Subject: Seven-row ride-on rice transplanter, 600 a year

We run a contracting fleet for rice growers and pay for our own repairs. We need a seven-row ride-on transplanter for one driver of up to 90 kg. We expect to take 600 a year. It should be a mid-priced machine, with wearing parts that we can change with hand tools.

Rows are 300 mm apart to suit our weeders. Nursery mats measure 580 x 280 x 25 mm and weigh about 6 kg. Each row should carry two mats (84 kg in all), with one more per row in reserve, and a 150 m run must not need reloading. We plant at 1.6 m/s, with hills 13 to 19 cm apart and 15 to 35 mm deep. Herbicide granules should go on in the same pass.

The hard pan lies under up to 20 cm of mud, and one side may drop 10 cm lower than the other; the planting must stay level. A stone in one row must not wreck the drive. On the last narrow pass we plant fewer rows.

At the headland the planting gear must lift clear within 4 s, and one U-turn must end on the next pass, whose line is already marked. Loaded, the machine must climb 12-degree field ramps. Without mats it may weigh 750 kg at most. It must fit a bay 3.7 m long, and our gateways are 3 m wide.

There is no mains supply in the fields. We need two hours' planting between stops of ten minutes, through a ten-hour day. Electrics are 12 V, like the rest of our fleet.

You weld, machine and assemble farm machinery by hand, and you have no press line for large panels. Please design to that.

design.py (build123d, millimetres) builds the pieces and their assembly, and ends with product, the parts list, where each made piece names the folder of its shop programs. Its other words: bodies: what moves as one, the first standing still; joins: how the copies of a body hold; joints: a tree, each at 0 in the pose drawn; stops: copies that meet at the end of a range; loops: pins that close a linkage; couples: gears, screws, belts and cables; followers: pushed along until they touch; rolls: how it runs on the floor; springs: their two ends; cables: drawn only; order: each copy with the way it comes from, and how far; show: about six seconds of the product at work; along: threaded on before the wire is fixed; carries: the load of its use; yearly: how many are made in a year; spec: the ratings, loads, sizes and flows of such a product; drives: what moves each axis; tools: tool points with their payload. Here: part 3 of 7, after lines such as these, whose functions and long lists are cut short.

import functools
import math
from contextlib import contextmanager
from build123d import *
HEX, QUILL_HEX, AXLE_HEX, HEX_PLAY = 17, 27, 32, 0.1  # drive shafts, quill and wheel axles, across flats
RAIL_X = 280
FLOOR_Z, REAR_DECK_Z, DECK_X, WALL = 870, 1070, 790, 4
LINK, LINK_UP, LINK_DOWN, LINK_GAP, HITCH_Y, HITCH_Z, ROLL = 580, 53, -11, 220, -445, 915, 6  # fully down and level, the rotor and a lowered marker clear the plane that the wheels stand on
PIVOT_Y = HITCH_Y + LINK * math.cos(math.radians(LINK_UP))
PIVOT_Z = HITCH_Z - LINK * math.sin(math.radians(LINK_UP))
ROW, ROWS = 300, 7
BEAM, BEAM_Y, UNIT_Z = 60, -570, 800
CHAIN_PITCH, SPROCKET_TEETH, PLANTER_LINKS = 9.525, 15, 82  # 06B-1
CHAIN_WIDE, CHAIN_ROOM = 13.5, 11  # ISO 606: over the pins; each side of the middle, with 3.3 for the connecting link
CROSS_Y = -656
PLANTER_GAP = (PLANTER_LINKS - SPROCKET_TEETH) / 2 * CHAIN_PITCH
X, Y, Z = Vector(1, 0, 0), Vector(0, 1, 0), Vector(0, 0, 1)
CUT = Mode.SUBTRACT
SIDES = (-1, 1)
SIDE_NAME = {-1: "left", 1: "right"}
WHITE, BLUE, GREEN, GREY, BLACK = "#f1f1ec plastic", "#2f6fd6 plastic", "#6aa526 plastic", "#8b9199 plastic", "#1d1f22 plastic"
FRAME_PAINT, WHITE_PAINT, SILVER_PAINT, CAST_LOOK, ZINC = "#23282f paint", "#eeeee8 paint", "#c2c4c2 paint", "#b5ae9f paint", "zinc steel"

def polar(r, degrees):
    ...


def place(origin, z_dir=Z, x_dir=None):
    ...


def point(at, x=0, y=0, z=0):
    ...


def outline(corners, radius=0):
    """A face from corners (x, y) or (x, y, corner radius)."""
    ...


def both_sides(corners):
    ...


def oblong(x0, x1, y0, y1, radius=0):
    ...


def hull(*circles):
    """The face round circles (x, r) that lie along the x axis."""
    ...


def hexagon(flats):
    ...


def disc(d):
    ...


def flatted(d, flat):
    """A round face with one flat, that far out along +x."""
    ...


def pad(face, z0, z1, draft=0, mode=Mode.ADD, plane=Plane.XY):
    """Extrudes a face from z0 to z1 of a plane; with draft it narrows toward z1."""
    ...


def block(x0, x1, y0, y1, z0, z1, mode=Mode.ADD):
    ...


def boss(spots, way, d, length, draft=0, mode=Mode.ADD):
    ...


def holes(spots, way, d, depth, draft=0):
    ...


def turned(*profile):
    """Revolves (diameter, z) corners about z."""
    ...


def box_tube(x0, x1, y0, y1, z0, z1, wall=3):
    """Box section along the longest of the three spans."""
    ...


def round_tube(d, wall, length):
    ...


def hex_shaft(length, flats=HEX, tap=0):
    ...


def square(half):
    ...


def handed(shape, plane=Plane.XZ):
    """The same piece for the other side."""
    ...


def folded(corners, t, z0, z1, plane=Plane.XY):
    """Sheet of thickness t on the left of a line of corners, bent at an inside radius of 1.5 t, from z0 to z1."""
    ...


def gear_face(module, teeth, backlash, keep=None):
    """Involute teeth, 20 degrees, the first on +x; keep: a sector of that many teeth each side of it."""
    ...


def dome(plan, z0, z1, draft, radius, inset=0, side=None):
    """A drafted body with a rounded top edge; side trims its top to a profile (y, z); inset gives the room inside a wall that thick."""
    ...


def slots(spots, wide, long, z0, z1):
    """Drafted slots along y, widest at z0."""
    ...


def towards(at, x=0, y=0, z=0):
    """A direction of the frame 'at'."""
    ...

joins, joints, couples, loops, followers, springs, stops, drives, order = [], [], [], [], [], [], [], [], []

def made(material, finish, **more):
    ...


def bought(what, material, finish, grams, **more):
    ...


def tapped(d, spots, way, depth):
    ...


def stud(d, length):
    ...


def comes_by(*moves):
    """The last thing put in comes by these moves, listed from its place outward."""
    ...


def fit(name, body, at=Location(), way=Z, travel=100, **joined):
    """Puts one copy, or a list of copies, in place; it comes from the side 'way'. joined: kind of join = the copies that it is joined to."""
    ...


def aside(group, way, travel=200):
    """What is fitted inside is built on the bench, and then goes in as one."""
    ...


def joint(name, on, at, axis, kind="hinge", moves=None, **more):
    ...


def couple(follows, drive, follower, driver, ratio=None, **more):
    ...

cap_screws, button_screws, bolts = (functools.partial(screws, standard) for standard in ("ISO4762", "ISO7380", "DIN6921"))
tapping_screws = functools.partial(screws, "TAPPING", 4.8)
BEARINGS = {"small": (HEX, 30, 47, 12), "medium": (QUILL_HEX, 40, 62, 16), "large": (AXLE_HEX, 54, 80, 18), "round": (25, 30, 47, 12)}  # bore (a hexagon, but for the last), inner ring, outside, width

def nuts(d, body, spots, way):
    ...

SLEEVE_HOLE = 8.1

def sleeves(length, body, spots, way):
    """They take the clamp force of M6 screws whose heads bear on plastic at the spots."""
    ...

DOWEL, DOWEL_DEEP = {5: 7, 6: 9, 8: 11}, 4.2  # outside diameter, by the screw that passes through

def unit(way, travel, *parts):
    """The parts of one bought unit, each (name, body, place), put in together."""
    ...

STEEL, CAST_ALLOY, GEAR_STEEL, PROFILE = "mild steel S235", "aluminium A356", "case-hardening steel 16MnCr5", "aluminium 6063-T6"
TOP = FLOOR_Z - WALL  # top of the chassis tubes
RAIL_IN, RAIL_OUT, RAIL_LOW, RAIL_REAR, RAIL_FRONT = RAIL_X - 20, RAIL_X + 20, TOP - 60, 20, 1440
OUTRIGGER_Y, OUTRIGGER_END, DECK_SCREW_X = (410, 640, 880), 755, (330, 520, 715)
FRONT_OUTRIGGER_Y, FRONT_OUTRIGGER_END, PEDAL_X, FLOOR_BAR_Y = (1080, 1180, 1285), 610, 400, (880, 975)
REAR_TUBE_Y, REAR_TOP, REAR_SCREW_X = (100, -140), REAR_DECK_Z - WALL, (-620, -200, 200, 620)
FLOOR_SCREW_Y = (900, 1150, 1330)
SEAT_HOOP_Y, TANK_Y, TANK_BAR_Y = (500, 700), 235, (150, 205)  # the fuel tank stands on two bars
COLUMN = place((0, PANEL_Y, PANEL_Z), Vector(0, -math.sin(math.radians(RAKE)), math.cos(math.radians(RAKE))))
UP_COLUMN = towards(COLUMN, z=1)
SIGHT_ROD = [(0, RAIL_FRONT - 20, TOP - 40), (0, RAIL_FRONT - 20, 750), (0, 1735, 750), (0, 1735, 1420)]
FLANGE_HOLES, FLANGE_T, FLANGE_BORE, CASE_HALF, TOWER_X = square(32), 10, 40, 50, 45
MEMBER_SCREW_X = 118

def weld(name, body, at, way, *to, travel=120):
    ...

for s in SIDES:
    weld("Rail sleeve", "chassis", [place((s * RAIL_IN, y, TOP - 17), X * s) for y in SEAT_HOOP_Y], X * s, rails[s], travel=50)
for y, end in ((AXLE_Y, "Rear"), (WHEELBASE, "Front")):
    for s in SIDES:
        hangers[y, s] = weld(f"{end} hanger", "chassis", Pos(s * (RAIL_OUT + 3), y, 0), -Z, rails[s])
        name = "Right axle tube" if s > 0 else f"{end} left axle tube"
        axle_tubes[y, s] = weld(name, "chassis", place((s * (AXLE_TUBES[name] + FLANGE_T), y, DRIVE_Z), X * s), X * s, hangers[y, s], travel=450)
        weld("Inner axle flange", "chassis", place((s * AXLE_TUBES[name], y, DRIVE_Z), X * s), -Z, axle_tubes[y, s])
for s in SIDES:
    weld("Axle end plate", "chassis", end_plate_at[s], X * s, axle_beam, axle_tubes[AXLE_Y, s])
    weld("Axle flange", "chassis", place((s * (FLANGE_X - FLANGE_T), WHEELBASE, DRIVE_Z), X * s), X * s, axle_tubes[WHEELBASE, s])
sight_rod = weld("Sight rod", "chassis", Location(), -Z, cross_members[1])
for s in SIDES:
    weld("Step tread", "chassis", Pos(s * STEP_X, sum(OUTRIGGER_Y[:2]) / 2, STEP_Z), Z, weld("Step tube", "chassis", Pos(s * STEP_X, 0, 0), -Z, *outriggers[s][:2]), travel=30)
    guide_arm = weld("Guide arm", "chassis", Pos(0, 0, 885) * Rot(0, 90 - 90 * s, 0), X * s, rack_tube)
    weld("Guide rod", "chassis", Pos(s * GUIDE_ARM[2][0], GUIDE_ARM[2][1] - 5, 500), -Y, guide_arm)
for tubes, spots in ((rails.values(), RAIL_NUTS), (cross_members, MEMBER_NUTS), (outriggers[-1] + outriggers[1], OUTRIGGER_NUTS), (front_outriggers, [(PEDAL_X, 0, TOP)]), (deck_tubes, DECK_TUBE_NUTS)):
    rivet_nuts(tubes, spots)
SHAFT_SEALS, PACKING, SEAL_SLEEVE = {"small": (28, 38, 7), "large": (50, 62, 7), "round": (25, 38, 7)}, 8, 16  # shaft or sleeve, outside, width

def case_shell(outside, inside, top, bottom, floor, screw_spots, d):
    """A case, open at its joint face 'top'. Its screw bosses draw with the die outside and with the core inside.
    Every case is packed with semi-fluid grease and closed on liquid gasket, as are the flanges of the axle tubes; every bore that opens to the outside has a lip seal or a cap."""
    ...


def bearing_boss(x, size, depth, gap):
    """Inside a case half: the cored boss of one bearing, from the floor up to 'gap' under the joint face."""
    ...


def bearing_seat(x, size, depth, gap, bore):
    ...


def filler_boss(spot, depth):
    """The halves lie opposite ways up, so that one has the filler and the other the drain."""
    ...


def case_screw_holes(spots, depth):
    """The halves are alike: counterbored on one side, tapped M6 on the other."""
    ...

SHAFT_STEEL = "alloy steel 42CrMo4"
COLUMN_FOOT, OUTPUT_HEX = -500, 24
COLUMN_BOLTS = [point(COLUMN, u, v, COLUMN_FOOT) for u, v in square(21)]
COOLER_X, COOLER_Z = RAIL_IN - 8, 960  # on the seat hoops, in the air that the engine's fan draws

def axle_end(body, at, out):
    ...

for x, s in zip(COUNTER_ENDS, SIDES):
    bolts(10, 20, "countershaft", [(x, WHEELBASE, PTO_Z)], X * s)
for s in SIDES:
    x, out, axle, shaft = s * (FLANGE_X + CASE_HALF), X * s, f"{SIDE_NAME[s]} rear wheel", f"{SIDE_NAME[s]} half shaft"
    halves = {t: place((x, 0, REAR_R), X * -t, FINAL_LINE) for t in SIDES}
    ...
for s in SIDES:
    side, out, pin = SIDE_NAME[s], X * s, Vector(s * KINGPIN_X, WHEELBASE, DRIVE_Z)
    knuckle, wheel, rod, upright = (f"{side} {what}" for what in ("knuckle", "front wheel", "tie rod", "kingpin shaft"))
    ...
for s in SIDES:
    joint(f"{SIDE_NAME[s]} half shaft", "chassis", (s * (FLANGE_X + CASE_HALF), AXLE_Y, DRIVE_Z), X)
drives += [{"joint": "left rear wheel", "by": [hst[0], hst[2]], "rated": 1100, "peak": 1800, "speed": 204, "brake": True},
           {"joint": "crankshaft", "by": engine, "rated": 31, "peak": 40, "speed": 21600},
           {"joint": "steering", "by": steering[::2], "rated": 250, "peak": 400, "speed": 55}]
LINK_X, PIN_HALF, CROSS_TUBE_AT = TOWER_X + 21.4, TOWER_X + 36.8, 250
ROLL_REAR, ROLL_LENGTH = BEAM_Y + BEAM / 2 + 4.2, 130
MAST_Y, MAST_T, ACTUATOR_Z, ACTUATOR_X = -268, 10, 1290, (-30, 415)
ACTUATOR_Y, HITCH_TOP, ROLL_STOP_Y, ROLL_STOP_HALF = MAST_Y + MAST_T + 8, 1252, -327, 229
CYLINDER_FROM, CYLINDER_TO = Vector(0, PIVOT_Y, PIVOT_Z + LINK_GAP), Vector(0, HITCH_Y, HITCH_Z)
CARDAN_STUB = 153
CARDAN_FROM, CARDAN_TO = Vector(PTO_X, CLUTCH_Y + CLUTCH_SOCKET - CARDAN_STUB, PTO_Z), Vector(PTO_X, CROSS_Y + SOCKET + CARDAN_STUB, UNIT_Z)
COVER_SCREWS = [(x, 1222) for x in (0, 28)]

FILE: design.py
@made(STEEL, FRAME_PAINT)
def make_mast_plate():
    with BuildPart() as part:
        x = ACTUATOR_X[0]
        pad(outline([(-TOWER_X, 1207), (TOWER_X, 1207), (TOWER_X, 1236, 3), (x + 15, 1236, 8), (x + 15, ACTUATOR_Z + 15, 14), (-TOWER_X, ACTUATOR_Z + 15, 14)]), -MAST_Y - MAST_T, -MAST_Y, plane=Plane.XZ)
        holes([(x, MAST_Y, ACTUATOR_Z)], Y, 10, MAST_T)
        holes([(u, MAST_Y, z) for u, z in COVER_SCREWS], Y, 6, MAST_T)
    return part.part


@made(STEEL, FRAME_PAINT)
def make_roll_stop():
    """The unit's inner stays meet its ends at 6 degrees."""
    with BuildPart() as part:
        box_tube(-ROLL_STOP_HALF, ROLL_STOP_HALF, -12.5, 12.5, 0, 25, 2)
    return part.part


BARREL, CYLINDER_PORT = 368, Vector(0, -35, 70)  # a steel line under the barrel brings the port to its pivot
CYLINDER = "single-acting pulling hydraulic cylinder 50/30 x 265, with feed line, breather, stroke sensor 5 V, cross tube ends for 20 mm pins, 180 bar"


@bought(CYLINDER, "steel", FRAME_PAINT, 3050)
def make_lift_cylinder():
    with BuildPart() as part:
        turned((0, 0), (34, 0), (34, 24), (60, 28), (60, BARREL - 6), (54, BARREL), (0, BARREL))
        boss([(0.5 - TOWER_X, 0, 0)], X, 36, 2 * TOWER_X - 1)
        boss([(0, 0, z) for z in (CYLINDER_PORT.Z + 25, BARREL - 30)], -Y, 18, 42)
        boss([CYLINDER_PORT], Z, 12, BARREL - 30 - CYLINDER_PORT.Z)  # oil at the rod end shortens it, and lifts the unit
        block(-39, -28, -8, 8, 60, BARREL - 26)  # stroke sensor
        holes([(-TOWER_X, 0, 0)], X, 20.1, 2 * TOWER_X)
        holes([(0, 0, 36)], Z, 50, BARREL - 67)
        holes([(0, 0, 36)], Z, 30, BARREL - 36)
    return part.part


@bought(CYLINDER, "steel", "chrome", 2700)
def make_cylinder_rod():
    with BuildPart() as part:
        end = 42 - (CYLINDER_TO - CYLINDER_FROM).length
        turned((0, end), (50, end), (50, end + 36), (30, end + 36), (30, 0), (0, 0))
        boss([(0.5 - TOWER_X, 0, 0)], X, 36, 2 * TOWER_X - 1)
        holes([(-TOWER_X, 0, 0)], X, 20.1, 2 * TOWER_X)
    return part.part


@bought("lift valve 12 V 24 W, 180 bar, with lock valve, relief valve and diaphragm accumulator", "aluminium", "#4a4e55 paint", 2900)
def make_lift_valve():
    with BuildPart() as part:
        pad(oblong(-135, 135, -20, 20, 8), 0, 6)
        pad(oblong(-95, 40, -28, 28, 6), 6, 66)
        boss([(-95, 0, 42)], -X, 36, 10)
        boss([(40, 0, 36)], X, 38, 55)  # solenoid
        boss([(-40, 0, 60)], Z, 30, 20)
        with Locations((-40, 0, 112)):
            Sphere(42)
        holes([(s * MEMBER_SCREW_X, 0, 0) for s in SIDES], Z, 6.6, 6)
    return part.part


CARDAN = "telescopic cardan shaft, 160 N m, with slip clutch set to 80 N m, 465 to 770 between joints, ball-locking hexagon 17 ends"


def cardan_fork():
    """Two ears about x, open toward +z."""
    pad(outline([(-10, -42), (10, -42), (10, 10, 9.9), (-10, 10, 9.9)]), -28, 28, plane=Plane.YZ)
    block(-20, 20, -11, 11, -32, 11, CUT)
    holes([(-28, 0, 0)], X, 12, 56)


@bought(CARDAN, "steel", FRAME_PAINT, 350)
def make_cardan_yoke():
    with BuildPart() as part:
        cardan_fork()
        pad(hexagon(HEX), -40, -CARDAN_STUB)
    return part.part


@bought(CARDAN, "steel", "steel", 90)
def make_cardan_cross():
    with BuildPart() as part:
        pad(oblong(-9, 9, -9, 9, 4), -8, 8)
        for way in (X, Y):
            boss([way * -28], way, 12, 56)
            boss([way * -19.9], way, 14, 39.8)
    return part.part


@bought(CARDAN, "steel", FRAME_PAINT, 1000)
def make_cardan_tube():
    with BuildPart() as part:
        cardan_fork()
        boss([(0, 0, -42)], -Z, 28, 378)
        holes([(0, 0, -48)], -Z, 20.1, 375)
    return part.part


@bought(CARDAN, "steel", "steel", 980)
def make_cardan_slider():
    with BuildPart() as part:
        cardan_fork()
        boss([(0, 0, -40)], -Z, 20, 375)
    return part.part


def link_pin(body, y, z):
    fit("Link pin", body, place((0, y, z), X), -X, 175)
    for s in SIDES:
        axle_end(body, (s * PIN_HALF, y, z), X * s)


def fit_links(body, z):
    """Two links welded to their cross tube, with four bushes."""
    at = Pos(0, PIVOT_Y, z) * Rot(-LINK_UP, 0, 0)
    with aside(body, towards(at, y=-1), 250):
        left = fit("Lift link", body, at * Pos(-LINK_X, 0, 0))
        right = weld("Lift link", body, at * Pos(LINK_X, 0, 0), X, weld("Link cross tube", body, place(point(at, 15 - LINK_X, -CROSS_TUBE_AT), X), X, left))
        for s, link in zip(SIDES, (left, right)):
            fit("Link bush", body, [place(point(at, s * LINK_X - 15, y), X) for y in (0, -LINK)], X * s, 35, press=link)


valve_at = Pos(0, RAIL_REAR + 20, TOP)
fit("Lift valve", "chassis", valve_at)
bolts(6, 20, "chassis", [point(valve_at, s * MEMBER_SCREW_X, 0, 6) for s in SIDES], Z)
fit_links("lower link", PIVOT_Z)
link_pin("chassis", PIVOT_Y, PIVOT_Z)
fit_links("upper link", PIVOT_Z + LINK_GAP)
push = (CYLINDER_TO - CYLINDER_FROM).normalized()

cylinder = unit(push, 450, ("Lift cylinder", "cylinder", place(CYLINDER_FROM, push)), ("Cylinder rod", "cylinder rod", place(CYLINDER_TO, push)))
link_pin("chassis", PIVOT_Y, PIVOT_Z + LINK_GAP)
with aside("hitch", -Y, 350):
    roll_tube = fit("Roll tube", "hitch", place((0, ROLL_REAR, UNIT_Z), Y))
    webs = [weld("Hitch web", "hitch", place((0, ROLL_REAR + y, UNIT_Z), Y), Y * s, roll_tube) for y, s in ((10, -1), (ROLL_LENGTH - 20, 1))]
    hitch_plates = [weld("Hitch plate", "hitch", Pos(s * (TOWER_X + 3), 0, 0), X * s, *webs) for s in SIDES]
    weld("Mast plate", "hitch", Location(), Y, *hitch_plates)
    weld("Roll stop", "hitch", Pos(0, ROLL_STOP_Y, HITCH_TOP), Z, *hitch_plates, travel=30)
    for y, s in ((0, -1), (ROLL_LENGTH - 30, 1)):
        fit("Roll bush", "hitch", place((0, ROLL_REAR + y, UNIT_Z), Y), Y * s, 35, press=roll_tube)
for z in (HITCH_Z, HITCH_Z + LINK_GAP):
    link_pin("hitch", HITCH_Y, z)
joint("lift", "chassis", (LINK_X, PIVOT_Y, PIVOT_Z), X, moves="lower link", range=[0, LINK_UP - LINK_DOWN])
joint("upper link", "chassis", CYLINDER_FROM + X * LINK_X, X)
joint("hitch", "lower link", CYLINDER_TO + X * LINK_X, X)
joint("cylinder", "chassis", CYLINDER_FROM, X)
joint("cylinder rod", "cylinder", CYLINDER_FROM + push * 320, push, "slide")
loops += [{"between": ["upper link", "hitch"], "at": CYLINDER_TO + Vector(LINK_X, 0, LINK_GAP), "axis": X}, {"between": ["cylinder rod", "hitch"], "at": CYLINDER_TO, "axis": X}]
drives.append({"joint": "lift", "by": cylinder, "rated": 2900, "peak": 3600, "speed": 24, "brake": True})

# The cardan shaft from the planting clutch to the planting unit
along = (CARDAN_TO - CARDAN_FROM).normalized()
cardan = unit(-Y, 200, ("Cardan yoke", "planting", place(CARDAN_FROM, -Y)), ("Cardan cross", "front cross", place(CARDAN_FROM, along)), ("Cardan tube", "cardan tube", place(CARDAN_FROM, -along) * Rot(0, 0, 90)),
     ("Cardan slider", "cardan slider", place(CARDAN_TO, along) * Rot(0, 0, 90)), ("Cardan cross", "rear cross", place(CARDAN_TO, along)), ("Cardan yoke", "unit input", place(CARDAN_TO, Y)))
joint("front cross", "planting", CARDAN_FROM + X * 24, X)
joint("cardan tube", "front cross", CARDAN_FROM + along.cross(X) * 24, along.cross(X))
joint("cardan slider", "cardan tube", CARDAN_FROM + along * 350, along, "turn-slide")
joint("rear cross", "cardan slider", CARDAN_TO + along.cross(X) * 24, along.cross(X))
loops += [{"between": ["rear cross", "unit input"], "at": CARDAN_TO + X * s * 24, "axis": X} for s in SIDES]
couple("unit input", "planting", cardan[-1], cardan[0], 1, unit=True)  # the two joints bend alike, so the shaft passes the turn on evenly


# ------------------------------------------------------------------ deck, covers, seat and controls
DECK_PLAN = both_sides([(DECK_X, -205, 70), (DECK_X, 985, 70), (650, 1020, 30), (650, 1330, 70), (410, 1360, 40), (340, 1575, 110)])
DECK_SIDE = [(1700, 700), (1700, FLOOR_Z), (365, FLOOR_Z, 30), (255, REAR_DECK_Z, 45), (-400, REAR_DECK_Z), (-400, 700)]
DECK_HEM = [(1700, 700), (1700, 828), (780, 828, 80), (600, 782, 80), (285, 790, 20), (190, 995, 35), (-400, 1030), (-400, 700)]
DECK_SEAM, FILLER, SEAT_COVER_Y, SEAT_Z = 385, Vector(-150, 185), (390, 830), 1085
GRILLE_BAYS, GRILLE_SLOT_X = ((435, 618), (662, 845)), [546 + 24 * k for k in range(7)]
DECK_SCREWS = [(s * x, y) for s in SIDES for x in DECK_SCREW_X for y in OUTRIGGER_Y] + [(s * RAIL_X, y) for s in SIDES for y in FLOOR_SCREW_Y]
STEP_SCREWS = [(s * PEDAL_X, y) for s in SIDES for y in FRONT_OUTRIGGER_Y]
PEDAL, DECK_SPRUE, CONSOLE_LEDGE = Vector(PEDAL_X, sum(FRONT_OUTRIGGER_Y[:2]) / 2), Vector(0, 795), 1060
CONSOLE_SCREWS, PANEL_SCREWS, PEDAL_SCREWS = [(s * x, y) for s in SIDES for x, y in ((90, 1020), (242, 1037))], [(s * 55, 45) for s in SIDES], [(PEDAL_X, y) for y in FRONT_OUTRIGGER_Y[:2]]
BOX_AT, BATTERY_Y, BATTERY_TOP, BONNET_Y = Vector(-135, 1225, FLOOR_Z), 1385, FLOOR_Z + 200, 1235
BOX_SCREWS = [(BOX_AT.X, BOX_AT.Y + s * 80) for s in SIDES]
SEAT_SCREWS = [(s * 222, y) for s in SIDES for y in SEAT_HOOP_Y]


@functools.cache
def deck_body(inset):
    return dome(outline(DECK_PLAN), 775, REAR_DECK_Z + 30, 3, 16, inset, outline(DECK_SIDE))


def deck_half(side):
    """The deck's shell in front of the seam (+1) or behind it (-1)."""
    add(deck_body(0))
    add(deck_body(WALL), mode=CUT)
    pad(outline(DECK_HEM), -900, 900, mode=CUT, plane=Plane.YZ)
    split(bisect_by=Plane((0, DECK_SEAM + 0.3 * side, FLOOR_Z), z_dir=(0, side, 0.035)))


def tread(xs, y0, y1, z):
    rib = Solid.extrude_taper(oblong(-1.6, 1.6, y0, y1, 1.5), Z * 2.5, 5)
    add([Pos(x, 0, z - 0.5) * rib for x in xs])


def tread_frames(spots, z):
    """The floor's pattern of raised square frames."""
    frame = Solid.extrude_taper(oblong(-32, 32, -32, 32, 9), Z * 2.5, 5) - Pos(0, 0, 2.5) * Solid.extrude_taper(-oblong(-28.8, 28.8, -28.8, 28.8, 6), Z * -2.5, 5)
    add([Pos(x, y, z - 0.5) * frame for x, y in spots])


def joists(xs, y0, y1, z):
    """Ribs under the deck, on both sides, between the tubes at y0 and y1."""
    rib = Solid.extrude_taper(-oblong(-1.5, 1.5, y0 + 17, y1 - 17), Z * -30.5, 0.8)
    return [Pos(s * x, 0, z + 0.5) * rib for x in xs for s in SIDES]


@made("PP", WHITE)
def make_rear_deck():
    with BuildPart() as part:
        deck_half(-1)
        add(joists(range(20, 741, 40), *REAR_TUBE_Y[::-1], REAR_TOP))
        add(joists(range(300, 701, 40), REAR_TUBE_Y[0], 243, REAR_TOP))
        tread([s * x for s in SIDES for x in range(340, 760, 32)], 135, 222, REAR_DECK_Z)
        tread([s * x for s in SIDES for x in range(500, 735, 16)], -122, -35, REAR_DECK_Z)
        for s in SIDES:  # the bead in front of the step at each rear corner
            pad(Pos(s * 620, -15) * oblong(-132, 132, -1.6, 1.6, 1.5), REAR_DECK_Z - 0.5, REAR_DECK_Z + 2, 5)
        boss([(0, 0, REAR_DECK_Z)], Z, 10, 2, 5)
        holes([(x, y, REAR_TOP) for x in REAR_SCREW_X for y in REAR_TUBE_Y], Z, 10, WALL)
        holes([FILLER + Z * REAR_TOP], Z, 76, WALL, 3)
    return part.part


@made("PP", WHITE)
def make_front_deck():
    with BuildPart() as part:
        deck_half(1)
        for bay in zip(OUTRIGGER_Y, OUTRIGGER_Y[1:]):
            add(joists((*range(325, 526, 40), 715), *bay, TOP))
        add(joists(range(325, 606, 40), OUTRIGGER_Y[-1], FRONT_OUTRIGGER_Y[0], TOP))
        boss([(x, y, TOP + 0.5) for x, y in CONSOLE_SCREWS + BOX_SCREWS], -Z, 10, 7.5, 1)
        tread([s * x for s in SIDES for x in range(450, 620, 32)], 1075, 1290, FLOOR_Z)
        tread_frames([(s * x, y) for s in SIDES for x in (385, 460) for y in range(445, 1030, 80)] + [(x, y) for x in range(-200, 201, 80) for y in (880, 960)], FLOOR_Z)
        boss([DECK_SPRUE + Z * FLOOR_Z], Z, 10, 6, 5)
        for s in SIDES:  # ribs that locate the battery
            pad(Pos(0, BATTERY_Y + s * 65.1) * oblong(-70, 70, -1.4, 1.4), FLOOR_Z - 1, FLOOR_Z + 6, 2)
        for x0, x1, y0, y1 in [(-265, 265, 408, 770), (-45, 45, 1165, 1265), (-185, -95, 1078, 1118), *((s * 618 - 86, s * 618 + 86, *bay) for s in SIDES for bay in GRILLE_BAYS)]:
            pad(oblong(x0, x1, y0, y1, 12), TOP, FLOOR_Z, 3, CUT)
        holes([(x, y, TOP) for x, y in DECK_SCREWS + STEP_SCREWS + [(s * MEMBER_SCREW_X, RAIL_FRONT - 20) for s in SIDES]], Z, 8, WALL)
        holes([(x, y, TOP - 7) for x, y in CONSOLE_SCREWS + BOX_SCREWS], Z, 3.7, WALL + 7, 0.5)
        holes([PEDAL + Z * TOP], Z, 26, WALL, 2)
    return part.part


@made("PP-GF30", "#3f68d8 plastic")
def make_grille_right():
    with BuildPart() as part:
        pad(outline([(500, 392, 10), (735, 392, 10), (735, 860, 25), (625, 868, 15), (625, 1045, 20), (500, 1045, 10)]), 0, 3, 1)
        for y0, y1 in GRILLE_BAYS:
            for x in GRILLE_SLOT_X[1:]:
                pad(oblong(x - 13.2, x - 10.8, y0 + 3, y1 - 3), 0.5, -18, 1)
            slots([(x, (y0 + y1) / 2 + s * 46) for x in GRILLE_SLOT_X for s in SIDES], 15, 84, -0.1, 3.1)
        slots([(x, y) for x in GRILLE_SLOT_X[:3] for y in (915, 995)], 15, 72, -0.1, 3.1)
        holes([(x, y, 0) for x, y in DECK_SCREWS if x > 500 and (x < 625 or y < 860)], Z, 7, 3)
    return part.part


@made("PP-GF30", "#3f68d8 plastic")
def make_grille_left():
    return handed(make_grille_right(), Plane.YZ)


@bought("fuel tank 10 litres, HDPE, with vented cap, tap and filter", "HDPE", BLACK, 1500)
def make_fuel_tank():
    with BuildPart() as part:
        add(dome(oblong(-250, 250, 120, 255, 30), TOP, 1030, 2, 20))
        pad(oblong(-300, 300, TANK_Y - 18, TANK_Y + 18, 8), TOP, TOP + 5)
        boss([FILLER + Z * 1020], Z, 52, 55)
        boss([FILLER + Z * 1075], Z, 70, 22, 6)
        add(dome(oblong(-250, 250, 120, 255, 30), TOP + 4, 1030, 2, 20, 4), mode=CUT)
        holes([(s * RAIL_X, TANK_Y, TOP) for s in SIDES], Z, 7, 5)
    return part.part


@made(STEEL, FRAME_PAINT)
def make_seat_hoop():
    with BuildPart() as part:
        folded([(RAIL_IN, TOP - 33), (RAIL_IN, SEAT_Z - 3), (-RAIL_IN, SEAT_Z - 3), (-RAIL_IN, TOP - 33)], 8, -20, 20, Plane.XZ)
        for s in SIDES:
            holes([(s * RAIL_IN, 0, TOP - 17)], X * -s, 8, 8)
            holes([(s * SEAT_SCREWS[-1][0], 0, SEAT_Z - 3)], -Z, 8, 8)
        holes([(COOLER_X, 0, COOLER_Z)], X, 9, 8)
    return part.part


LOUVRE_Y, LOUVRE_Z = range(475, 746, 18), (890, 1045)


def engine_cover_body(inset):
    return dome(oblong(-300, 300, *SEAT_COVER_Y, 70), FLOOR_Z, SEAT_Z, 5, 30, inset)


@made("PP", WHITE)
def make_engine_cover():
    with BuildPart() as part:
        pad(oblong(-345, 345, SEAT_COVER_Y[0] + 2, 690, 14), FLOOR_Z, FLOOR_Z + 3, 2)
        add(engine_cover_body(0))
        add(engine_cover_body(3), mode=CUT)
        slots([(20 * k + 10, 460) for k in range(-9, 9)], 10, 36, SEAT_Z - 3.1, SEAT_Z + 0.1)  # warm air leaves here, and below
        for y in LOUVRE_Y:  # the radiator's intake
            pad(oblong(y - 6.5, y + 6.5, *LOUVRE_Z, 5), 302, 275, 1, CUT, Plane.YZ)
        holes([(x, y, SEAT_Z - 3) for x, y in SEAT_SCREWS], Z, 9, 3)
        holes([(s * DECK_SCREW_X[0], y, FLOOR_Z) for s in SIDES for y in OUTRIGGER_Y[:2]], Z, 7, 3)
    return part.part


@bought("pan seat 410 wide, vinyl on foam, steel base, with seat switch", "foam and steel", "#2a2c30 plastic", 5200)
def make_seat():
    with BuildPart() as part:
        pad(oblong(-238, 238, 484, 720, 10), SEAT_Z, SEAT_Z + 4)
        add(dome(oblong(-205, 205, 470, 840, 90), SEAT_Z + 4, SEAT_Z + 80, 6, 35))
        add(place((0, 420, SEAT_Z + 185), (0, 1, 0.2)) * dome(oblong(-195, 195, -140, 140, 80), 0, 75, 6, 35))
        holes([(x, y, SEAT_Z) for x, y in SEAT_SCREWS], Z, 9, 4)
    return part.part


COLUMN_TOP, WHEEL_Z, COLUMN_PIN = 130, 205, 27.7  # the pin, this far up the shaft, is caught under the column's flange


@made(STEEL, FRAME_PAINT)
def make_column_tube():
    with BuildPart() as part:
        length = COLUMN_TOP - COLUMN_FOOT - 6
        round_tube(34, 3.2, length)
        holes([(0, 0, length)], -Z, 28, 10)
    return part.part


@made(STEEL, FRAME_PAINT)
def make_column_flange():
    with BuildPart() as part:
        pad(oblong(-30, 30, -30, 30, 8), 0, 6)
        holes([(0, 0, 0)], Z, 21, 6)
        holes([(u, v, 0) for u, v in square(21)], Z, 6.6, 6)
    return part.part


@made(STEEL, FRAME_PAINT)
def make_panel_plate():
    with BuildPart() as part:
        pad(outline(both_sides([(25, -25, 12), (70, 35, 10), (70, 58, 10)])), -9, -3)
        holes([(0, 0, -9)], Z, 34.4, 6)
        holes([(u, v, -9) for u, v in PANEL_SCREWS], Z, 6, 6)
    return part.part


@made("steel C45", "blackened steel")
def make_column_shaft():
    with BuildPart() as part:
        hex_shaft(WHEEL_Z - COLUMN_FOOT + 30)
        holes([(0, 0, WHEEL_Z - COLUMN_FOOT + 30)], -Z, 10, 26)
        holes([(0, -HEX / 2, COLUMN_PIN)], Y, 4, HEX)
    return part.part


@bought("steering wheel 360, three spokes, hexagon hub 17", "steel and polyurethane", BLACK, 1150)
def make_steering_wheel():
    with BuildPart() as part:
        revolve(Plane.XZ * oblong(154, 180, WHEEL_Z + 31, WHEEL_Z + 59, 12), Axis.Z)
        turned((0, COLUMN_TOP + 2.2), (44, COLUMN_TOP + 2.2), (84, WHEEL_Z - 10), (84, WHEEL_Z + 8), (40, WHEEL_Z + 12), (40, WHEEL_Z), (0, WHEEL_Z))
        for a in (15, 165, 270):
            spoke = outline([(30, WHEEL_Z - 12), (165, WHEEL_Z + 38), (165, WHEEL_Z + 50), (30, WHEEL_Z + 4)])
            pad(spoke, -14, 14, plane=Plane(origin=(0, 0, 0), x_dir=polar(1, a), z_dir=polar(1, a - 90)))
        pad(hexagon(HEX + 2 * HEX_PLAY), 100, WHEEL_Z, mode=CUT)
    return part.part


def console_body(inset):
    """A square knee panel, and above its ledge the rounder foot of the instrument panel."""
    with BuildPart(mode=Mode.PRIVATE) as body:
        add(dome(oblong(-250, 250, 1030, 1600, 110), FLOOR_Z, 1300, 6, 10, inset))
        add(dome(oblong(-251, 251, 1029, 1600, 62), FLOOR_Z, CONSOLE_LEDGE, 4, 6, inset))
    return body.part


CONSOLE_TOP, CONSOLE_FRONT = Plane(point(COLUMN, z=-57), z_dir=-UP_COLUMN), Plane((0, 1215, FLOOR_Z), z_dir=(0, -1, -0.06))


CHOKE = Pos(-125, 1030, FLOOR_Z) * Rot(84, 0, 0) * Pos(0, 212, 0)


def moulded_console():
    with BuildPart(mode=Mode.PRIVATE) as part:
        pad(outline(both_sides([(268, 1010, 60), (268, 1122, 6)])), FLOOR_Z, FLOOR_Z + 3, 1)
        add(console_body(0))
        add(console_body(3), mode=CUT)
        for plane in (CONSOLE_TOP, CONSOLE_FRONT):
            split(bisect_by=plane)
        holes([(x, y, FLOOR_Z) for x, y in CONSOLE_SCREWS], Z, 5.5, 3)
    return part.part


@made("PP", GREY)
def make_console():
    with BuildPart() as part:
        add(moulded_console())
        holes([point(CHOKE, z=1)], towards(CHOKE, z=-1), 8.5, 5)
    return part.part


LEVERS, KEY_SWITCH = [(s * 140, 20) for s in SIDES], (85, -35)
SELECTORS, FLOAT_DIAL, THROTTLE = [(-85, -35), (-128, -30), (-92, 8), (92, 8)], (-105, 60), (130, -30)  # markers, planting clutch, spreader, lamps


def panel_shell(inset):
    return dome(outline(both_sides([(224, -85, 90), (224, 35, 60), (120, 165, 50)])), -55, 0, 8, 22, inset)


@made("ASA", "#c9ccd0 plastic")
def make_panel():
    with BuildPart() as part:
        add(panel_shell(0))
        add(panel_shell(3), mode=CUT)
        for spots, d in (([(0, 0)], 35), (PANEL_SCREWS, SLEEVE_HOLE), ([*LEVERS, KEY_SWITCH, *SELECTORS, FLOAT_DIAL, THROTTLE], 22.3)):
            holes([(u, v, -3) for u, v in spots], Z, d, 3)
    return part.part


def panel_body(depth=45):
    """What passes a 22 mm panel hole: the bezel, the threaded neck and the contact block."""
    turned((0, -depth), (21, -depth), (21, -16), (22, -16), (22, 0), (32, 0), (30, 6), (0, 6))


NECK_THREAD = {"d": 22, "pitch": 1, "from": (0, 0, 0), "to": (0, 0, -16)}


@bought("hand lever 22 mm with Hall sensor, 5 V, sealed", "PA6", BLACK, 70, threads=[{**NECK_THREAD, "male": True}])
def make_hand_lever():
    with BuildPart() as part:
        panel_body()
        turned((0, 5), (24, 5), (10, 25), (10, 70), (26, 80), (30, 112), (18, 122), (0, 122))
    return part.part


@bought("key switch 22 mm, off-run-start, 12 V 30 A", "zinc", "chrome", 80, threads=[{**NECK_THREAD, "male": True}])
def make_key_switch():
    with BuildPart() as part:
        panel_body()
        pad(oblong(-11, 11, 5, 34, 6), -1.5, 1.5, plane=Plane.XZ)
    return part.part


@bought("selector switch 22 mm, three positions, 5 V, sealed", "PA6", "#2f9a6a plastic", 35, threads=[{**NECK_THREAD, "male": True}])
def make_selector_switch():
    with BuildPart() as part:
        panel_body()
        pad(oblong(-4, 4, -14, 14, 3), 5, 24, 5)
    return part.part


@bought("potentiometer 10 k with round knob, 22 mm, sealed", "PA6", BLACK, 35, threads=[{**NECK_THREAD, "male": True}])
def make_float_dial():
    with BuildPart() as part:
        panel_body()
        boss([(0, 0, 5)], Z, 24, 15, 6)
    return part.part


@bought("throttle control 22 mm, push-pull with friction lock and cable", "steel and PA6", BLACK, 190, threads=[{**NECK_THREAD, "male": True}])
def make_throttle_control():
    with BuildPart() as part:
        panel_body()
        turned((0, 5), (8, 5), (8, 22), (30, 28), (30, 38), (22, 42), (0, 42))
    return part.part


@bought("choke knob with cable, neck M8", "steel and PA6", BLACK, 25, threads=stud(8, 16))
def make_choke_knob():
    with BuildPart() as part:
        turned((0, -16), (8, -16), (8, 0), (16, 0), (16, 3), (8, 4), (8, 10), (26, 14), (26, 20), (0, 22))
    return part.part


@bought("panel nut M22 x 1", "brass", "chrome", 8, threads=[{**NECK_THREAD, "male": False, "from": (0, 0, 0), "to": (0, 0, 4)}])
def make_panel_nut():
    with BuildPart() as part:
        pad(hexagon(27), 0, 4)
        holes([(0, 0, 0)], Z, 22, 4)
    return part.part


@bought("brake pedal with parking latch, cable and two-pole start interlock switch 12 V 20 A", "steel and rubber", BLACK, 650)
def make_pedal():
    with BuildPart() as part:
        pad(oblong(-28, 28, -62, 62, 8), 0, 4)
        pad(oblong(-20, 20, -35, 35, 6), 4, 40)
        add(place((0, -5, 70), (0, -0.7, 0.7)) * dome(oblong(-42, 42, -35, 35, 14), 0, 14, 5, 5))
        boss([(0, 20, 30)], (0, -0.55, 0.83), 16, 52)
        holes([Vector(spot) - PEDAL for spot in PEDAL_SCREWS], Z, 6.6, 4)
    return part.part


@bought("starter battery JIS 34B19, 12 V 28 Ah", "lead and PP", BLACK, 8200)
def make_battery():
    with BuildPart() as part:
        add(dome(oblong(-93.5, 93.5, -63.5, 63.5, 6), 0, BATTERY_TOP - FLOOR_Z, 0, 4))
        boss([(s * 65, -40, BATTERY_TOP - FLOOR_Z) for s in SIDES], Z, 14, 20, 3)
    return part.part


@bought("battery terminal clamp with 30 A fuse and red cover", "brass and PA6", "#b3261e plastic", 60)
def make_battery_fuse():
    with BuildPart() as part:
        pad(oblong(-55, 14, -14, 14, 8), 2, 20)
        holes([(0, 0, 0)], Z, 14, 20, 3)
    return part.part


@bought("self-adhesive rubber strip 2 x 24 x 170", "rubber EPDM", "black rubber", 10)
def make_battery_pad():
    with BuildPart() as part:
        block(-85, 85, -12, 12, BATTERY_TOP, BATTERY_TOP + 2)
    return part.part


STRAP_Z = BATTERY_TOP + 1.5  # it squeezes the pad by a quarter


@made(STEEL, ZINC)
def make_battery_strap():
    with BuildPart() as part:
        half = [(130, FLOOR_Z), (93.6, FLOOR_Z), (93.6, STRAP_Z)]
        folded(both_sides(half)[::-1], 1.5, -12, 12, Plane.XZ)
        holes([(s * MEMBER_SCREW_X, 0, FLOOR_Z) for s in SIDES], Z, 7, 1.5)
    return part.part


GROMMET_X, GROMMET_Z = [13.5 * k - 33.75 for k in range(6)], 24
PLUG_X, BRIDGE_Y, SWITCH_Y = 36, [25 - 17 * k for k in range(4)], [36 - 12.5 * k for k in range(6)]  # the rows of the board's output plugs
BOARD, BOARD_HOLES, BOARD_Z, LID_SCREWS = (88, 108), [(u * 39, v * 49) for u in SIDES for v in SIDES], 8, [(u * 44, v * 63) for u in SIDES for v in SIDES]


@bought("sealed ABS enclosure 100 x 140 x 45, flanged, with membrane grommets", "ABS", "#6d7177 plastic", 130, threads=tapped(4, [(u, v, BOARD_Z) for u, v in BOARD_HOLES], -Z, 7) + tapped(4, [(u, v, 42) for u, v in LID_SCREWS], -Z, 10))
def make_controller_box():
    with BuildPart() as part:
        pad(oblong(-20, 20, -88, 88, 6), 0, 3)
        pad(oblong(-50, 50, -70, 70, 6), 0, 42)
        pad(oblong(-47.5, 47.5, -67.5, 67.5, 4), 2.5, 42, mode=CUT)
        for spots, top, depth in ((BOARD_HOLES, BOARD_Z, 7), (LID_SCREWS, 42, 10)):
            boss([(u, v, 0) for u, v in spots], Z, 9, top)
            holes([(u, v, top) for u, v in spots], -Z, 4, depth)
        holes([(u, y, GROMMET_Z) for u in GROMMET_X for y in (-70, 67.5)], Y, 12, 2.5)
        holes([(0, s * 80, 0) for s in SIDES], Z, 5.5, 3)
    return part.part


@bought("lid with gasket for enclosure 100 x 140", "ABS", "#6d7177 plastic", 42)
def make_controller_lid():
    with BuildPart() as part:
        pad(oblong(-50, 50, -70, 70, 6), 42, 45)
        holes([(u, v, 42) for u, v in LID_SCREWS], Z, 4.5, 3)
    return part.part


@made("FR4", "#1f6b3a plastic")
def make_controller_board():
    with BuildPart() as part:
        pad(oblong(-BOARD[0] / 2, BOARD[0] / 2, -BOARD[1] / 2, BOARD[1] / 2), 0, 1.6)
        holes([(u, v, 0) for u, v in BOARD_HOLES], Z, 4.3, 1.6)
    return part.part


CROWN, CROWN_R, BONNET_DRAFT = Vector(48, 210), 215, 2  # the centre and radius of the bonnet's shoulder
BONNET_REAR = Plane((0, -108, 0), z_dir=(0, 1, -0.06))
HOOD_EDGE = Plane((0, -85, 330), z_dir=(0, 0.53, 0.85))


def bonnet_spot(angle, around, out=0, z=None, y=0):
    """A frame on the bonnet's skin: on its shoulder at that angle, or on its wall at the height z; around: from +x toward the nose."""
    p = CROWN + polar(CROWN_R + out, angle)
    r, z = (p.X, p.Y) if z is None else (p.X + (p.Y - z) * math.tan(math.radians(angle)), z)
    return place(polar(r, around) + Vector(0, y, z), polar(math.cos(math.radians(angle)), around) + Z * math.sin(math.radians(angle)), polar(1, around + 90))


@functools.cache
def bonnet_body(inset):
    """A nose turned about z, and a tunnel behind it."""
    on = lambda *a, **k: bonnet_spot(*a, 0, -inset, **k).position
    foot, shoulder, top = on(BONNET_DRAFT, z=0), on(BONNET_DRAFT), on(90)
    half = Face(Wire([*Wire.make_polygon([top, (0, 0, top.Z), (0, 0, 0), foot, shoulder], close=False).edges(), Edge.make_three_point_arc(shoulder, on(45), top)]))
    with BuildPart(mode=Mode.PRIVATE) as body:
        extrude(half, amount=150, dir=-Y)
        mirror(about=Plane.YZ)
        revolve(half, Axis.Z, 180)
    return body.part


HOOD_SCREWS = [dict(angle=35, around=a, y=-70) for a in (0, 180)] + [dict(angle=BONNET_DRAFT, around=90, z=128)]
LAMPS = [dict(angle=BONNET_DRAFT, around=90 + s * 24, z=66) for s in SIDES]


def moulded_bonnet():
    with BuildPart(mode=Mode.PRIVATE) as part:
        pad(outline(both_sides([(308, -104, 8), (308, 308, 300)])), 0, 3, 1)
        add(bonnet_body(0))
        add(bonnet_body(3), mode=CUT)
        split(bisect_by=BONNET_REAR)
        split(bisect_by=HOOD_EDGE.offset(26), keep=Keep.BOTTOM)
        holes([(s * RAIL_X, y - BONNET_Y, 0) for s in SIDES for y in FLOOR_SCREW_Y[1:]], Z, 7, 3)
    return part.part


@made("PP", WHITE)
def make_bonnet():
    with BuildPart() as part:
        add(moulded_bonnet())
        for spots, d in ((HOOD_SCREWS, 5.5), (LAMPS, 8.5)):
            for at in (bonnet_spot(out=1, **spot) for spot in spots):
                holes([at.position], towards(at, z=-1), d, 6)
    return part.part


def moulded_hood():
    with BuildPart(mode=Mode.PRIVATE) as part:
        add(bonnet_body(-3))
        add(bonnet_body(0), mode=CUT)
        for plane in (BONNET_REAR, HOOD_EDGE):
            split(bisect_by=plane)
    return part.part


@made("ASA", BLUE)
def make_hood():
    with BuildPart() as part:
        add(moulded_hood())
        for at in (bonnet_spot(out=4, **spot) for spot in HOOD_SCREWS):
            holes([at.position], towards(at, z=-1), 5.5, 6)
    return part.part


@bought("LED work lamp 12 V 9 W, 70 round, M8 stud", "aluminium and glass", "#dfe6ea plastic", 140, threads=stud(8, 16))
def make_headlamp():
    with BuildPart() as part:
        turned((0, -16), (8, -16), (8, 0), (66, 0), (72, 6), (72, 20), (58, 28), (0, 32))
    return part.part


@bought("centre sight with reflector, socket 12", "ABS", "#e8ecef plastic", 45)
def make_sight_tip():
    with BuildPart() as part:
        turned((12.1, -25), (20, -25), (20, 0), (34, 10), (34, 75), (16, 95), (0, 95), (0, 0), (12.1, 0))
    return part.part


fit("Fuel tank", "chassis", Location(), Z, 300)
bolts(6, 20, "chassis", [(s * RAIL_X, TANK_Y, TOP + 5) for s in SIDES], Z)
fit("Seat hoop", "chassis", [Pos(0, y, 0) for y in SEAT_HOOP_Y], Z, 300)
for s in SIDES:
    bolts(8, 50, "chassis", [(s * RAIL_OUT, y, TOP - 17) for y in SEAT_HOOP_Y], X * s)
fit("Oil cooler", "chassis")
comes_by(X * -5, Y * 290, Z * 200)
button_screws(8, 20, "chassis", [(RAIL_IN, y, COOLER_Z) for y in SEAT_HOOP_Y], X)
fit("Rear deck", "chassis", Location(), Z, 120)
fit("Front deck", "chassis", Location(), Z, 700)
bolts(6, 20, "chassis", [(x, y, REAR_DECK_Z) for x in REAR_SCREW_X for y in REAR_TUBE_Y], Z)
for s in SIDES:
    fit(f"Grille {SIDE_NAME[s]}", "chassis", Pos(0, 0, FLOOR_Z), Z, 30)
fit("Engine cover", "chassis", Location(), Z, 250)
fit("Seat", "chassis")
bolts(8, 16, "chassis", [(x, y, SEAT_Z + 4) for x, y in SEAT_SCREWS], Z)
fit("Pedal", "chassis", Pos(PEDAL + Z * FLOOR_Z))
bolts(6, 20, "chassis", [(x, y, FLOOR_Z + 4 * ((x, y) in PEDAL_SCREWS)) for x, y in STEP_SCREWS], Z)
battery = fit("Battery", "chassis", Pos(0, BATTERY_Y, FLOOR_Z))
fit("Battery fuse", "chassis", Pos(65, BATTERY_Y - 40, BATTERY_TOP), Z, 30, clamp=battery)
with aside("battery strap", Z, 220):
    at = Pos(0, RAIL_FRONT - 20, 0)
    fit("Battery pad", "chassis", at, -Z, 220, glue=fit("Battery strap", "chassis", at))
bolts(6, 20, "chassis", [(s * MEMBER_SCREW_X, RAIL_FRONT - 20, FLOOR_Z + 1.5) for s in SIDES], Z)
fit("Controller box", "chassis", Pos(BOX_AT))
tapping_screws(13, "chassis", [(x, y, FLOOR_Z + 3) for x, y in BOX_SCREWS], Z)
fit("Controller board", "chassis", Pos(BOX_AT + Z * BOARD_Z), Z, 50)
button_screws(4, 8, "chassis", [BOX_AT + Vector(u, v, BOARD_Z + 1.6) for u, v in BOARD_HOLES], Z)
fit("Controller lid", "chassis", Pos(BOX_AT), Z, 20)
button_screws(4, 8, "chassis", [BOX_AT + Vector(u, v, 45) for u, v in LID_SCREWS], Z)
with aside("column shaft", UP_COLUMN):
    at = COLUMN * Pos(0, 0, COLUMN_FOOT - 30)
    fit("Spring pin", "steering wheel", at * place((0, 0, COLUMN_PIN), Y), towards(at, y=1), 30, press=fit("Column shaft", "steering wheel", at))
with aside("steering column", UP_COLUMN, 750):
    column_tube = fit("Column tube", "chassis", COLUMN * Pos(0, 0, COLUMN_FOOT + 6))
    weld("Column flange", "chassis", COLUMN * Pos(0, 0, COLUMN_FOOT), -UP_COLUMN, column_tube)
    weld("Panel plate", "chassis", COLUMN, UP_COLUMN, column_tube, travel=160)
for spot in COLUMN_BOLTS:
    bolts(6, 16, "chassis", [spot + UP_COLUMN * 6], UP_COLUMN)
    comes_by(UP_COLUMN * 400, X * math.copysign(400, spot.X))
with aside("console", -Y):
    fit("Console", "chassis")
    fit("Choke knob", "chassis", CHOKE, towards(CHOKE, z=1), 20)
    nuts(8, "chassis", [point(CHOKE, z=-3)], towards(CHOKE, z=-1))
comes_by((0, 0, 5), (0, -160, 0), (0, 0, 500))
tapping_screws(13, "chassis", [(x, y, FLOOR_Z + 3) for x, y in CONSOLE_SCREWS], Z)
with aside("panel", UP_COLUMN, 300):
    fit("Panel", "chassis", COLUMN)
    for name, (u, v) in [*(("Hand lever", p) for p in LEVERS), ("Key switch", KEY_SWITCH), *(("Selector switch", p) for p in SELECTORS), ("Float dial", FLOAT_DIAL), ("Throttle control", THROTTLE)]:
        fit(name, "chassis", COLUMN * Pos(u, v, 0), UP_COLUMN, 50)
        fit("Panel nut", "chassis", COLUMN * Pos(u, v, -7), -UP_COLUMN, 45)
spots = [point(COLUMN, u, v) for u, v in PANEL_SCREWS]
sleeves(3, "chassis", spots, UP_COLUMN)
button_screws(6, 10, "chassis", spots, UP_COLUMN)
fit("Shaft bush", "steering wheel", COLUMN * Pos(0, 0, COLUMN_TOP + 0.2) * Rot(180, 0, 0), UP_COLUMN, 100)
fit("Steering wheel", "steering wheel", COLUMN, UP_COLUMN, 100)
bolts(10, 20, "steering wheel", [point(COLUMN, z=WHEEL_Z)], UP_COLUMN)
bonnet_at = Pos(0, BONNET_Y, FLOOR_Z)
with aside("bonnet", Z, 300):
    fit("Bonnet", "chassis", bonnet_at)
    for spot in LAMPS:
        at = bonnet_at * bonnet_spot(**spot)
        fit("Headlamp", "chassis", at, towards(at, z=1), 20)
        nuts(8, "chassis", [point(at, z=-3.1)], towards(at, z=-1))
    fit("Hood", "chassis", bonnet_at, Z, 250)
    for at in (bonnet_at * bonnet_spot(out=3, **spot) for spot in HOOD_SCREWS):
        button_screws(5, 16, "chassis", [at.position], towards(at, z=1))
        nuts(5, "chassis", [point(at, z=-6.05)], towards(at, z=-1))
comes_by((0, 30, 30), (0, 130, 200), (0, 0, 300))
bare = lambda x, y: y == OUTRIGGER_Y[2] and abs(x) != DECK_SCREW_X[1] or y == FLOOR_SCREW_Y[0]
bolts(6, 20, "chassis", [(x, y, FLOOR_Z + 3 * (not bare(x, y))) for x, y in DECK_SCREWS], Z)
fit("Sight tip", "chassis", Pos(SIGHT_ROD[-1]), Z, 40, glue=sight_rod)

# ------------------------------------------------------------------ planter cases, rotary cases and planting arms
PLANTER_HALF, PLANTER_R, PLANTER_TAIL = 45, 40, 52
PLANTER_NOSE = BEAM_Y - BEAM / 2 - CROSS_Y
PLANTER_BOLTS, PLANTER_FILLER = [(45, 38), (268, 38)], (110, 17)  # along the case, from the cross shaft
SAFETY_HALF, SAFETY_HUB = 24, PLANTER_HALF + 1  # half the length of a row clutch, and of its hub
ROW_PIN = Vector(0, PLANTER_R - 2, -18)  # the seat of the pin that throws the clutch out
PLANTER_FOOT = 22  # the foot's screws from the joint face
ROTARY_M, ROTARY_TEETH, ROTARY_FACE, ROTARY_GEAR_Z, ROTARY_JOINT = 2.5, 17, 14, 15.3, 40
ROTARY_STEP = ROTARY_M * ROTARY_TEETH
ROTARY_BACKLASH = 0.06  # off each gear: 1.5 at the claw's tip
ROTARY_SCREWS = [(x * 44, y * 34) for x in SIDES for y in SIDES]
ROTARY_DOWELS = [(x, y, ROTARY_JOINT) for x, y in ROTARY_SCREWS[::3]]
# The arm turns 46 to 51 degrees from cutting the plug to setting it, and passes its partner with 10 to spare
CRANK_OFFSET, CRANK_PIN_R, PLANET_AT, ARM_TILT = 8, 13, 360 / ROTARY_TEETH, 33
CRANK_PIN_AT, CRANK_DISC, CRANK_SLOT = PLANET_AT + 180, 46, CRANK_PIN_R - CRANK_OFFSET - 0.5
ARM_R = 2 * ROTARY_STEP + CRANK_OFFSET
CLAW_Z, ARM_Z0, ARM_Z1, ARM_HUB = ROW / 2 - PLANTER_HALF, 80, 120, 5
ROD_V, PUSH, CAM_LOW, CAM_HIGH = 38, 18, 11.3, 30
# The case turns toward falling angles. The finger drops 4 degrees after the step, and at full speed the push takes 14 more: it ends at -96, where the claw is deepest
RELEASE_AT, CAM_RISE = -78, (136, 260)
FINGER_U, FINGER_PIN, CUSHION, ROD_BUSH_U, FORK_U = (-60, -51), (-55.5, 14), 5, (-28, 42.5), 86  # drawn back, the fork leaves 23 of the tines to the soil
CUSHION_U = FINGER_U[1] + PUSH
ARM_SCREWS = [(-38, -19), (36, 12)]
CLAW_SCREWS, CLAW_SEAT, CLAW_TIP = [(u, 92) for u in (37, 49)], 51, (113, 43)
SUN_SEAT, CAM_SEAT, CAM_SHOULDER, ARM_HEX, SLOT_TURN = 32, 20, 74, 12, ARM_TILT + CRANK_PIN_AT
SUN_FLAT, CAM_FLAT = 14.5, 9.2  # these time the sun in the planter case, and the cam in the rotary lid
GEAR_PIN_SEAT, CRANK_PIN_SEAT = 9.98, 5.98  # R7, for m6 dowel pins
SUN_SEAL, CAM_SEAL, ROD_SEAL, ROD_SEAL_U = (35, 42, 4), (22, 28, 4), (8, 12, 3), 53  # shaft, outside, width


def arm_tilt(phase):
    """The angle of an arm above the horizontal when its shaft stands at that angle round the rotary case."""
    slot = polar(CRANK_PIN_R, CRANK_PIN_AT) - polar(CRANK_OFFSET, phase)
    return math.degrees(math.atan2(slot.Y, slot.X)) % 360 - CRANK_PIN_AT - ARM_TILT


def cam_turn(phase):
    """The angle from the case's long axis to the cam finger."""
    return arm_tilt(phase) + 180 - phase

# The chain's tensioner, from its free end: straight, radius and angle of its bow and of its eye
TENSIONER_T, TENSIONER_WIDE, TENSIONER_FREE, TENSIONER_PIN = 0.5, 48, 40, Vector(68.1, 30.9)
TENSIONER_END, TENSIONER_WAY, TENSIONER_RUNS = Vector(256, 33.9), polar(1, 184.7), [(64.6, 400, -9.4), (58, 2.45, 270)]


@functools.cache
def cast_planter_case_half():
    with BuildPart() as part:
        case_shell(oblong(-PLANTER_NOSE - 3, PLANTER_GAP + PLANTER_TAIL + 3, -PLANTER_R, PLANTER_R, 8), oblong(-37, PLANTER_GAP + 36, 5 - PLANTER_R, PLANTER_R - 5, 22),
                   0, -PLANTER_HALF, 6, [(x, s * y) for x, y in PLANTER_BOLTS for s in SIDES], 18)
        bearing_boss(0, "small", PLANTER_HALF, SAFETY_HALF)
        bearing_boss(PLANTER_GAP, "small", PLANTER_HALF, CHAIN_ROOM)
        pad(oblong(-12, 12, 22, PLANTER_R - 3), 3 - PLANTER_HALF, -SAFETY_HALF, 2)
        pad(oblong(-10.5, 10.5, 29, PLANTER_R - 2, 2), -SAFETY_HALF, ROW_PIN.Z + 9, 2)
        filler_boss(PLANTER_FILLER, PLANTER_HALF)
        boss([(TENSIONER_PIN.X, s * TENSIONER_PIN.Y, 5 - PLANTER_HALF) for s in SIDES], Z, 11, PLANTER_HALF - 5.3 - TENSIONER_WIDE / 2, 2)
    return part.part


@made(CAST_ALLOY, CAST_LOOK)
def make_planter_case_half():
    with BuildPart() as part:
        add(cast_planter_case_half())
        block(-PLANTER_NOSE, -80, -50, 50, 0, -50, CUT)  # the foot on the beam
        block(PLANTER_GAP + PLANTER_TAIL, 400, -50, 50, 0, -50, CUT)  # the seat of the end plate
        bearing_seat(0, "round", PLANTER_HALF, SAFETY_HALF, disc(SHAFT_SEALS["round"][1]))
        holes([ROW_PIN], Y, 20, 3)
        holes([ROW_PIN], -Y, 10, 13)
        bearing_seat(PLANTER_GAP, "small", PLANTER_HALF, CHAIN_ROOM, Rot(0, 0, 180) * flatted(SUN_SEAT, SUN_FLAT))
        case_screw_holes(PLANTER_BOLTS, PLANTER_HALF)
        holes([(*PLANTER_FILLER, -PLANTER_HALF)], Z, 10, 12)
        holes([(TENSIONER_PIN.X, s * TENSIONER_PIN.Y, -TENSIONER_WIDE / 2) for s in SIDES], -Z, 4.1, 6.2)
        holes([(-PLANTER_NOSE, s * 16, -PLANTER_FOOT) for s in SIDES], X, 8, 16)
        holes([(PLANTER_GAP + PLANTER_TAIL, s * 22, -PLANTER_FOOT) for s in SIDES], -X, 6, 13)
    return part.part


def pitch_radius(teeth=SPROCKET_TEETH):
    return CHAIN_PITCH / 2 / math.sin(math.pi / teeth)


def sprocket(hub, teeth=SPROCKET_TEETH):
    r = pitch_radius(teeth)
    boss([(0, 0, -2.6)], Z, 2 * r + 3.5, 5.2)
    holes([polar(r, 360 * k / teeth) - Z * 3 for k in range(teeth)], Z, 6.6, 6)
    turned((0, -hub), (30, -hub), (30, -6), (2 * r - 8.2, -6), (2 * r - 8.2, 6), (30, 6), (30, hub), (0, hub))
    pad(hexagon(HEX + HEX_PLAY), -3 * hub, 3 * hub, mode=CUT)


# A stone under one claw, or the pin in the throw-out cam, stops only that planter case, and the single catch brings it back in time; drawn engaged
@bought("sprocket 06B-1, 15 teeth, hardened, on a single-position safety clutch, 30 N m, with throw-out cam, hub ground 25 k5, hexagon bore 17", "steel", "steel", 470)
def make_safety_sprocket():
    """Its hub runs through the case's bearings and seals, so the cross shaft stays outside the grease."""
    with BuildPart() as part:
        boss([(0, 0, -SAFETY_HUB)], Z, BEARINGS["round"][0], 2 * SAFETY_HUB)
        boss([(0, 0, -CHAIN_ROOM)], -Z, 46, 11)  # disc springs and their nut
        boss([(0, 0, CHAIN_ROOM)], Z, 36, 11)  # sliding dog
        boss([(0, 0, CHAIN_ROOM)], Z, 46, 4)  # its throw-out cam
        sprocket(SAFETY_HALF - 0.1)
    return part.part


@bought("spring plunger M10, hardened pin 5, stroke 6, sealed, with bell crank for a Bowden cable", "stainless steel", "stainless steel", 45, threads=stud(10, 10))
def make_row_clutch_pin():
    with BuildPart() as part:
        turned((0, -14), (5, -14), (5, -10), (10, -10), (10, 0), (17, 0), (17, 2), (0, 2))  # drawn out, with its rows planting
        pad(hexagon(14), 1, 8)
        pad(oblong(-5, 5, -6, 12, 3), 8, 22)
    return part.part


@bought("sprocket 06B-1, 15 teeth, hardened, hexagon bore 17", "steel", "steel", 90)
def make_sprocket():
    with BuildPart() as part:
        sprocket(CHAIN_ROOM - 0.1)
    return part.part


def chain_loop(gap, teeth=SPROCKET_TEETH):
    """The side plates, as wide as the pins, of a roller chain from a sprocket with these teeth to one with 15, and its rollers along the runs"""
    first, second = pitch_radius(teeth), pitch_radius()
    lean = math.degrees(math.asin((first - second) / gap))
    for z in ((-CHAIN_WIDE / 2, -2.9), (2.9, CHAIN_WIDE / 2)):
        pad(hull((0, first + 4.1), (gap, second + 4.1)), *z)
    pad(hull((0, first - 4.1), (gap, second - 4.1)), -CHAIN_WIDE, CHAIN_WIDE, mode=CUT)
    boss([polar(first, s * (90 - lean)) + polar(k * CHAIN_PITCH, -s * lean) - Z * 3 for k in range(2, int(gap / CHAIN_PITCH) - 1) for s in SIDES], Z, 6.35, 6)


@bought("roller chain 06B-1, simplex, 82 pitches", "steel", "grey steel", 320)
def make_planter_chain():
    with BuildPart() as part:
        chain_loop(PLANTER_GAP)
    return part.part


@made("stainless spring steel 301", "steel")
def make_chain_tensioner():
    """A bow with its eye on a pin. It presses on the chain's slack run with 13 to 21 N, and takes up 1 % of wear."""
    with BuildPart() as part:
        with BuildLine(mode=Mode.PRIVATE) as path:
            spot, way = TENSIONER_END, TENSIONER_WAY
            for length, radius, angle in TENSIONER_RUNS:
                run = Line(spot, spot + way * length)
                turn = JernArc(run @ 1, way, radius, angle)
                spot, way = turn @ 1, turn % 1
        sweep(Face.make_rect(TENSIONER_WIDE, TENSIONER_T, Plane(TENSIONER_END, x_dir=Z, z_dir=TENSIONER_WAY)), path.wire())
    return part.part


@bought("dowel pin 4 h8 x 60, steel, ISO 2338", "steel", "steel", 5.9)
def make_tensioner_pin():
    with BuildPart() as part:
        boss([(0, 0, -30)], Z, 4, 60)
    return part.part


ROTARY_HUB, SHORT_END = 52, CHAIN_ROOM + BEARINGS["small"][3]


@made(SHAFT_STEEL, "steel")
def make_rotary_shaft():
    with BuildPart() as part:
        hex_shaft(2 * (PLANTER_HALF + ROTARY_HUB), tap=10)
    return part.part


@made(SHAFT_STEEL, "steel")
def make_short_rotary_shaft():
    with BuildPart() as part:
        hex_shaft(PLANTER_HALF + ROTARY_HUB + SHORT_END, tap=10)
    return part.part


@made(GEAR_STEEL, "blackened steel")
def make_sun_gear():
    with BuildPart() as part:
        pad(gear_face(ROTARY_M, ROTARY_TEETH, ROTARY_BACKLASH), ROTARY_GEAR_Z, ROTARY_GEAR_Z + ROTARY_FACE)
        knurled = SUN_SEAT + 0.05  # the knurl cuts into the planter case
        turned((0, -16), (SUN_SEAT - 1, -16), (knurled, -15), (knurled, 0), (SUN_SEAL[0], 0), (SUN_SEAL[0], ROTARY_GEAR_Z), (0, ROTARY_GEAR_Z))
        block(SUN_FLAT, 20, -20, 20, -16, 0, CUT)
        holes([(0, 0, -16)], Z, 21, 50)
    return part.part


@made("rubber NBR", "black rubber")
def make_blanking_plug():
    """Closes the unused seat of the one-row planter case."""
    with BuildPart() as part:
        pad(flatted(SUN_SEAT + 0.8, SUN_FLAT + 0.4), -PACKING, 0)
    return part.part


def rotary_gear():
    pad(gear_face(ROTARY_M, ROTARY_TEETH, ROTARY_BACKLASH), 0, ROTARY_FACE)
    holes([(0, 0, 0)], Z, 10.05, ROTARY_FACE)


@made(GEAR_STEEL, "blackened steel")
def make_idler_gear():
    with BuildPart() as part:
        rotary_gear()
    return part.part


@made(GEAR_STEEL, "blackened steel")
def make_planet_gear():
    with BuildPart() as part:
        rotary_gear()
        holes([(-CRANK_PIN_R, 0, ROTARY_FACE)], -Z, CRANK_PIN_SEAT, 10.3)
    return part.part


@bought("hardened dowel pin 10 m6 x 24, steel, ISO 8734", "hardened steel", "steel", 14.7)
def make_gear_pin():
    with BuildPart() as part:
        boss([(0, 0, 0)], Z, 10.012, 24)
    return part.part


@bought("hardened dowel pin 6 m6 x 16, steel, ISO 8734", "hardened steel", "steel", 3.5)
def make_crank_pin():
    with BuildPart() as part:
        boss([(0, 0, 0)], Z, 6.012, 16)
    return part.part


ROTARY_PINS = [(k * ROTARY_STEP, 0) for k in (-2, -1, 1, 2)]
ROTARY_OUTLINE = ((-ARM_R, 30), (0, 36), (ARM_R, 30))


@functools.cache
def cast_rotary_case():
    with BuildPart() as part:
        case_shell(hull(*ROTARY_OUTLINE), hull(*((x, r - 4) for x, r in ROTARY_OUTLINE)), ROTARY_JOINT, 2, 4, ROTARY_SCREWS, 12)
        boss([(0, 0, 4)], Z, 52, 11, 3)
        boss([(x, y, 4) for x, y in ROTARY_PINS], Z, 21, 11, 3)
    return part.part


@made(CAST_ALLOY, CAST_LOOK)
def make_rotary_case():
    with BuildPart() as part:
        add(cast_rotary_case())
        holes([(0, 0, 2)], Z, 36, 13)
        holes([(0, 0, 15)], -Z, SUN_SEAL[1], SUN_SEAL[2] + 0.5)
        holes([(x, y, 15) for x, y in ROTARY_PINS], -Z, GEAR_PIN_SEAT, 10.6)  # blind: with the lid on, the pins can't walk out
        holes([(x, y, ROTARY_JOINT) for x, y in ROTARY_SCREWS], -Z, 5, 19)
        holes(ROTARY_DOWELS, -Z, DOWEL[5], DOWEL_DEEP)
    return part.part


@functools.cache
def cast_rotary_lid():
    with BuildPart() as part:
        pad(hull(*ROTARY_OUTLINE), ROTARY_JOINT, ROTARY_JOINT + 6, 8)
        boss([(x, y, ROTARY_JOINT) for x, y in ROTARY_SCREWS], Z, 12, 6, 8)
        boss([(0, 0, ROTARY_JOINT)], Z, 32, ROTARY_HUB - ROTARY_JOINT, 3)
        boss([(s * ARM_R, 0, ROTARY_JOINT) for s in SIDES], Z, 36, CAM_SHOULDER - ROTARY_JOINT, 2)
        boss([(0, 0, ROTARY_JOINT)], -Z, 30, 10.4, 3)
        boss([(s * ROTARY_STEP, 0, ROTARY_JOINT) for s in SIDES], -Z, 16, 10.4, 3)  # these keep the idlers on their pins
    return part.part
